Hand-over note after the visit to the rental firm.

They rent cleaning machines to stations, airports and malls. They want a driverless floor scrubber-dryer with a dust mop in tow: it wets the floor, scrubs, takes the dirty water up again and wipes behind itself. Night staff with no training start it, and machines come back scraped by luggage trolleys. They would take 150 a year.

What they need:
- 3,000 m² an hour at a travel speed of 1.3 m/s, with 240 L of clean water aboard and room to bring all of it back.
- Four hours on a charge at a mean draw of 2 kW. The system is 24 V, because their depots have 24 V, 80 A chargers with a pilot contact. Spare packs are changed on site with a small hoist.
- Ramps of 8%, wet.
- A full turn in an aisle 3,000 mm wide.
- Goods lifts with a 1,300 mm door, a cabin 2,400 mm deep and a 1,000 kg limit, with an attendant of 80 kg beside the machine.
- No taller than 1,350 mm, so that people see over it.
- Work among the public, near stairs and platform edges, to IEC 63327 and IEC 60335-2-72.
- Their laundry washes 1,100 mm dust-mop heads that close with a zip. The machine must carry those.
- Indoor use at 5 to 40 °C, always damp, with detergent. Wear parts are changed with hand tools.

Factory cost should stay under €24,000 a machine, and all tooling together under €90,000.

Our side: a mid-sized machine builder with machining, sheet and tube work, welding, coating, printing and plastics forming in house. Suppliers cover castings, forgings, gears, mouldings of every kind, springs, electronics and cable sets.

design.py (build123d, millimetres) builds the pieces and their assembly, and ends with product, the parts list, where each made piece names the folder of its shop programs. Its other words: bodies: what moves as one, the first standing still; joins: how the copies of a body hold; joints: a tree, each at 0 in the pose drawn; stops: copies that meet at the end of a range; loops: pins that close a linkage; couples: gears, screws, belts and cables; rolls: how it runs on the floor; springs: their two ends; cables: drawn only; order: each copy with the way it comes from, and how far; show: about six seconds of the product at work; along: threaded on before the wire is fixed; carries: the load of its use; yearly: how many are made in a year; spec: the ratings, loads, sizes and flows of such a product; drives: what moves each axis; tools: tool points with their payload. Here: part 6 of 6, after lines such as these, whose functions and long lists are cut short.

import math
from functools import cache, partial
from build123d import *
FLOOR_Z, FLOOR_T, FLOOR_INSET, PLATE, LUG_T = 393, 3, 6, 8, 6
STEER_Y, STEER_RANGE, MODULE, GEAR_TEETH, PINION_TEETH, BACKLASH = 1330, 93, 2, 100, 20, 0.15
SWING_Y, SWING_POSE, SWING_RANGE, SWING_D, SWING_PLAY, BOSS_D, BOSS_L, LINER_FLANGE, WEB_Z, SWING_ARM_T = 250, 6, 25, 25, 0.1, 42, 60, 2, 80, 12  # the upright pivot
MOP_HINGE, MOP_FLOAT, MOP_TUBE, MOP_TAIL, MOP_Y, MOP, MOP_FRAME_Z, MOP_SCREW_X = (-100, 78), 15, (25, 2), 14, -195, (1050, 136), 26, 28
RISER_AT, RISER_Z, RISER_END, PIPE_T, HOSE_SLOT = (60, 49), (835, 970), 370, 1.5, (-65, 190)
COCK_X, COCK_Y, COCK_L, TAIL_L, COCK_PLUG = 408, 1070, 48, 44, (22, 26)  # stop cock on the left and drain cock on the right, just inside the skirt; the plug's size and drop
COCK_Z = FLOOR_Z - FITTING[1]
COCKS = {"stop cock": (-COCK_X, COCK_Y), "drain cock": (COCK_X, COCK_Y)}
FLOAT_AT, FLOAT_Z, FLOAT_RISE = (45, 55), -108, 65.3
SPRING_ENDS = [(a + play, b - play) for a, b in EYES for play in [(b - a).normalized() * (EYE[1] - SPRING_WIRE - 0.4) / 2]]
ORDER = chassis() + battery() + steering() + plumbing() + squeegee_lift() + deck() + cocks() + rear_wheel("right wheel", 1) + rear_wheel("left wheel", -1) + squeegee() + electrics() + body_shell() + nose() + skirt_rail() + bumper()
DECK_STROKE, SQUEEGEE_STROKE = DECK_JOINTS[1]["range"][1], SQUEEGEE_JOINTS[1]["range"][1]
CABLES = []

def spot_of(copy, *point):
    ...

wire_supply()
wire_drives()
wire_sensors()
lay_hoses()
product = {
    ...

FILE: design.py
    "springs": [{"copy": f"Centring spring-{k}", "from": ["swing head", list(a)], "to": ["squeegee", list(b)]} for k, (a, b) in enumerate(SPRING_ENDS, 1)],
    "couples": [{"follows": "steering pinion", "drive": "steering", "ratio": -GEAR_TEETH / PINION_TEETH, "between": ["Pinion-1", "Steering gear-1"]}],
    "rolls": {"along": [0, 1, 0], "wheels": [["traction", "Tyre-1"], ["right wheel", "Tyre-2"], ["left wheel", "Tyre-3"]]},
    "drives": [
        {"joint": "traction", "by": ["Traction motor-1", "Traction hub-1"], "rated": 100, "peak": 240, "speed": 497, "brake": True},  # 1.3 m/s
        {"joint": "steering", "by": ["Steering servo-1", "Servo shaft-1"], "rated": 120, "peak": 240, "speed": 60},  # 0.64 N m through 250:1
        {"joint": "right brush", "by": ["Brush motor-1", "Brush shaft-1"], "rated": 21, "peak": 45, "speed": 1200},
        {"joint": "left brush", "by": ["Brush motor-2", "Brush shaft-2"], "rated": 21, "peak": 45, "speed": 1200},
        {"joint": "vacuum", "by": ["Vacuum motor-1", "Vacuum impeller-1"], "rated": 0.25, "peak": 0.6, "speed": 108000},
        {"joint": "squeegee lift", "by": ["Squeegee actuator case-1", "Squeegee actuator rod-1"], "rated": 2000, "peak": 2500, "speed": 10, "brake": True},
        {"joint": "deck lift", "by": ["Actuator case-1", "Actuator rod-1"], "rated": 2000, "peak": 2500, "speed": 10, "brake": True}],
    "tools": [{"on": "Solution tank-1", "at": [0, 990, 790], "payload_kg": 240}],
    "cables": CABLES,
    "order": ORDER,
    "carries": [{"on": ["Solution tank-1"], "newtons": 2400}, {"on": ["Recovery tank-1"], "newtons": 3000}],
    "show": [{"light": True, "seconds": 0.3},
             {"move": {"roll": 900, "vacuum": 3600, "right brush": 1440, "left brush": 1440, "squeegee swing": -SWING_POSE}, "seconds": 1.5, "steady": True},
             {"move": {"steering": 50, "squeegee swing": 12, "right brush": 2160, "left brush": 2160}, "seconds": 0.9},
             {"move": {"steering": -50, "squeegee swing": -24, "right brush": 3600, "left brush": 3600}, "seconds": 1.7},
             {"move": {"steering": 0, "squeegee swing": 0, "deck lift": DECK_STROKE, "squeegee lift": SQUEEGEE_STROKE, "mop hinge": -MOP_FLOAT}, "seconds": 1.2},
             {"move": {"roll": 1500}, "seconds": 1.4},
             {"move": {"deck lift": 0, "squeegee lift": 0, "mop hinge": 0}, "seconds": 0.8}],
    "spec": {"grams": 480000, "volts": 24, "watts": 2000, "run_hours": 4,
             "flows": [{"of": "air", "in": [*RISER_AT, RISER_Z[0] + 10], "out": list(spot_of("Vacuum motor-1", -44, -100, -78)), "open": {"float": 0}, "shut": {"float": FLOAT_RISE}, "bore": 12},
                       {"of": "water", "in": [*COCKS["stop cock"], FLOOR_Z + 8], "out": list(spot_of("Valve-1", 65, 8, 0)), "open": {"stop cock": 0}, "shut": {"stop cock": 90}, "bore": 3},
                       {"of": "water", "in": [*COCKS["drain cock"], FLOOR_Z + 8], "out": [*COCKS["drain cock"], COCK_Z - COCK_L - TAIL_L + 5], "open": {"drain cock": 90}, "shut": {"drain cock": 0}, "bore": 10}]},
}
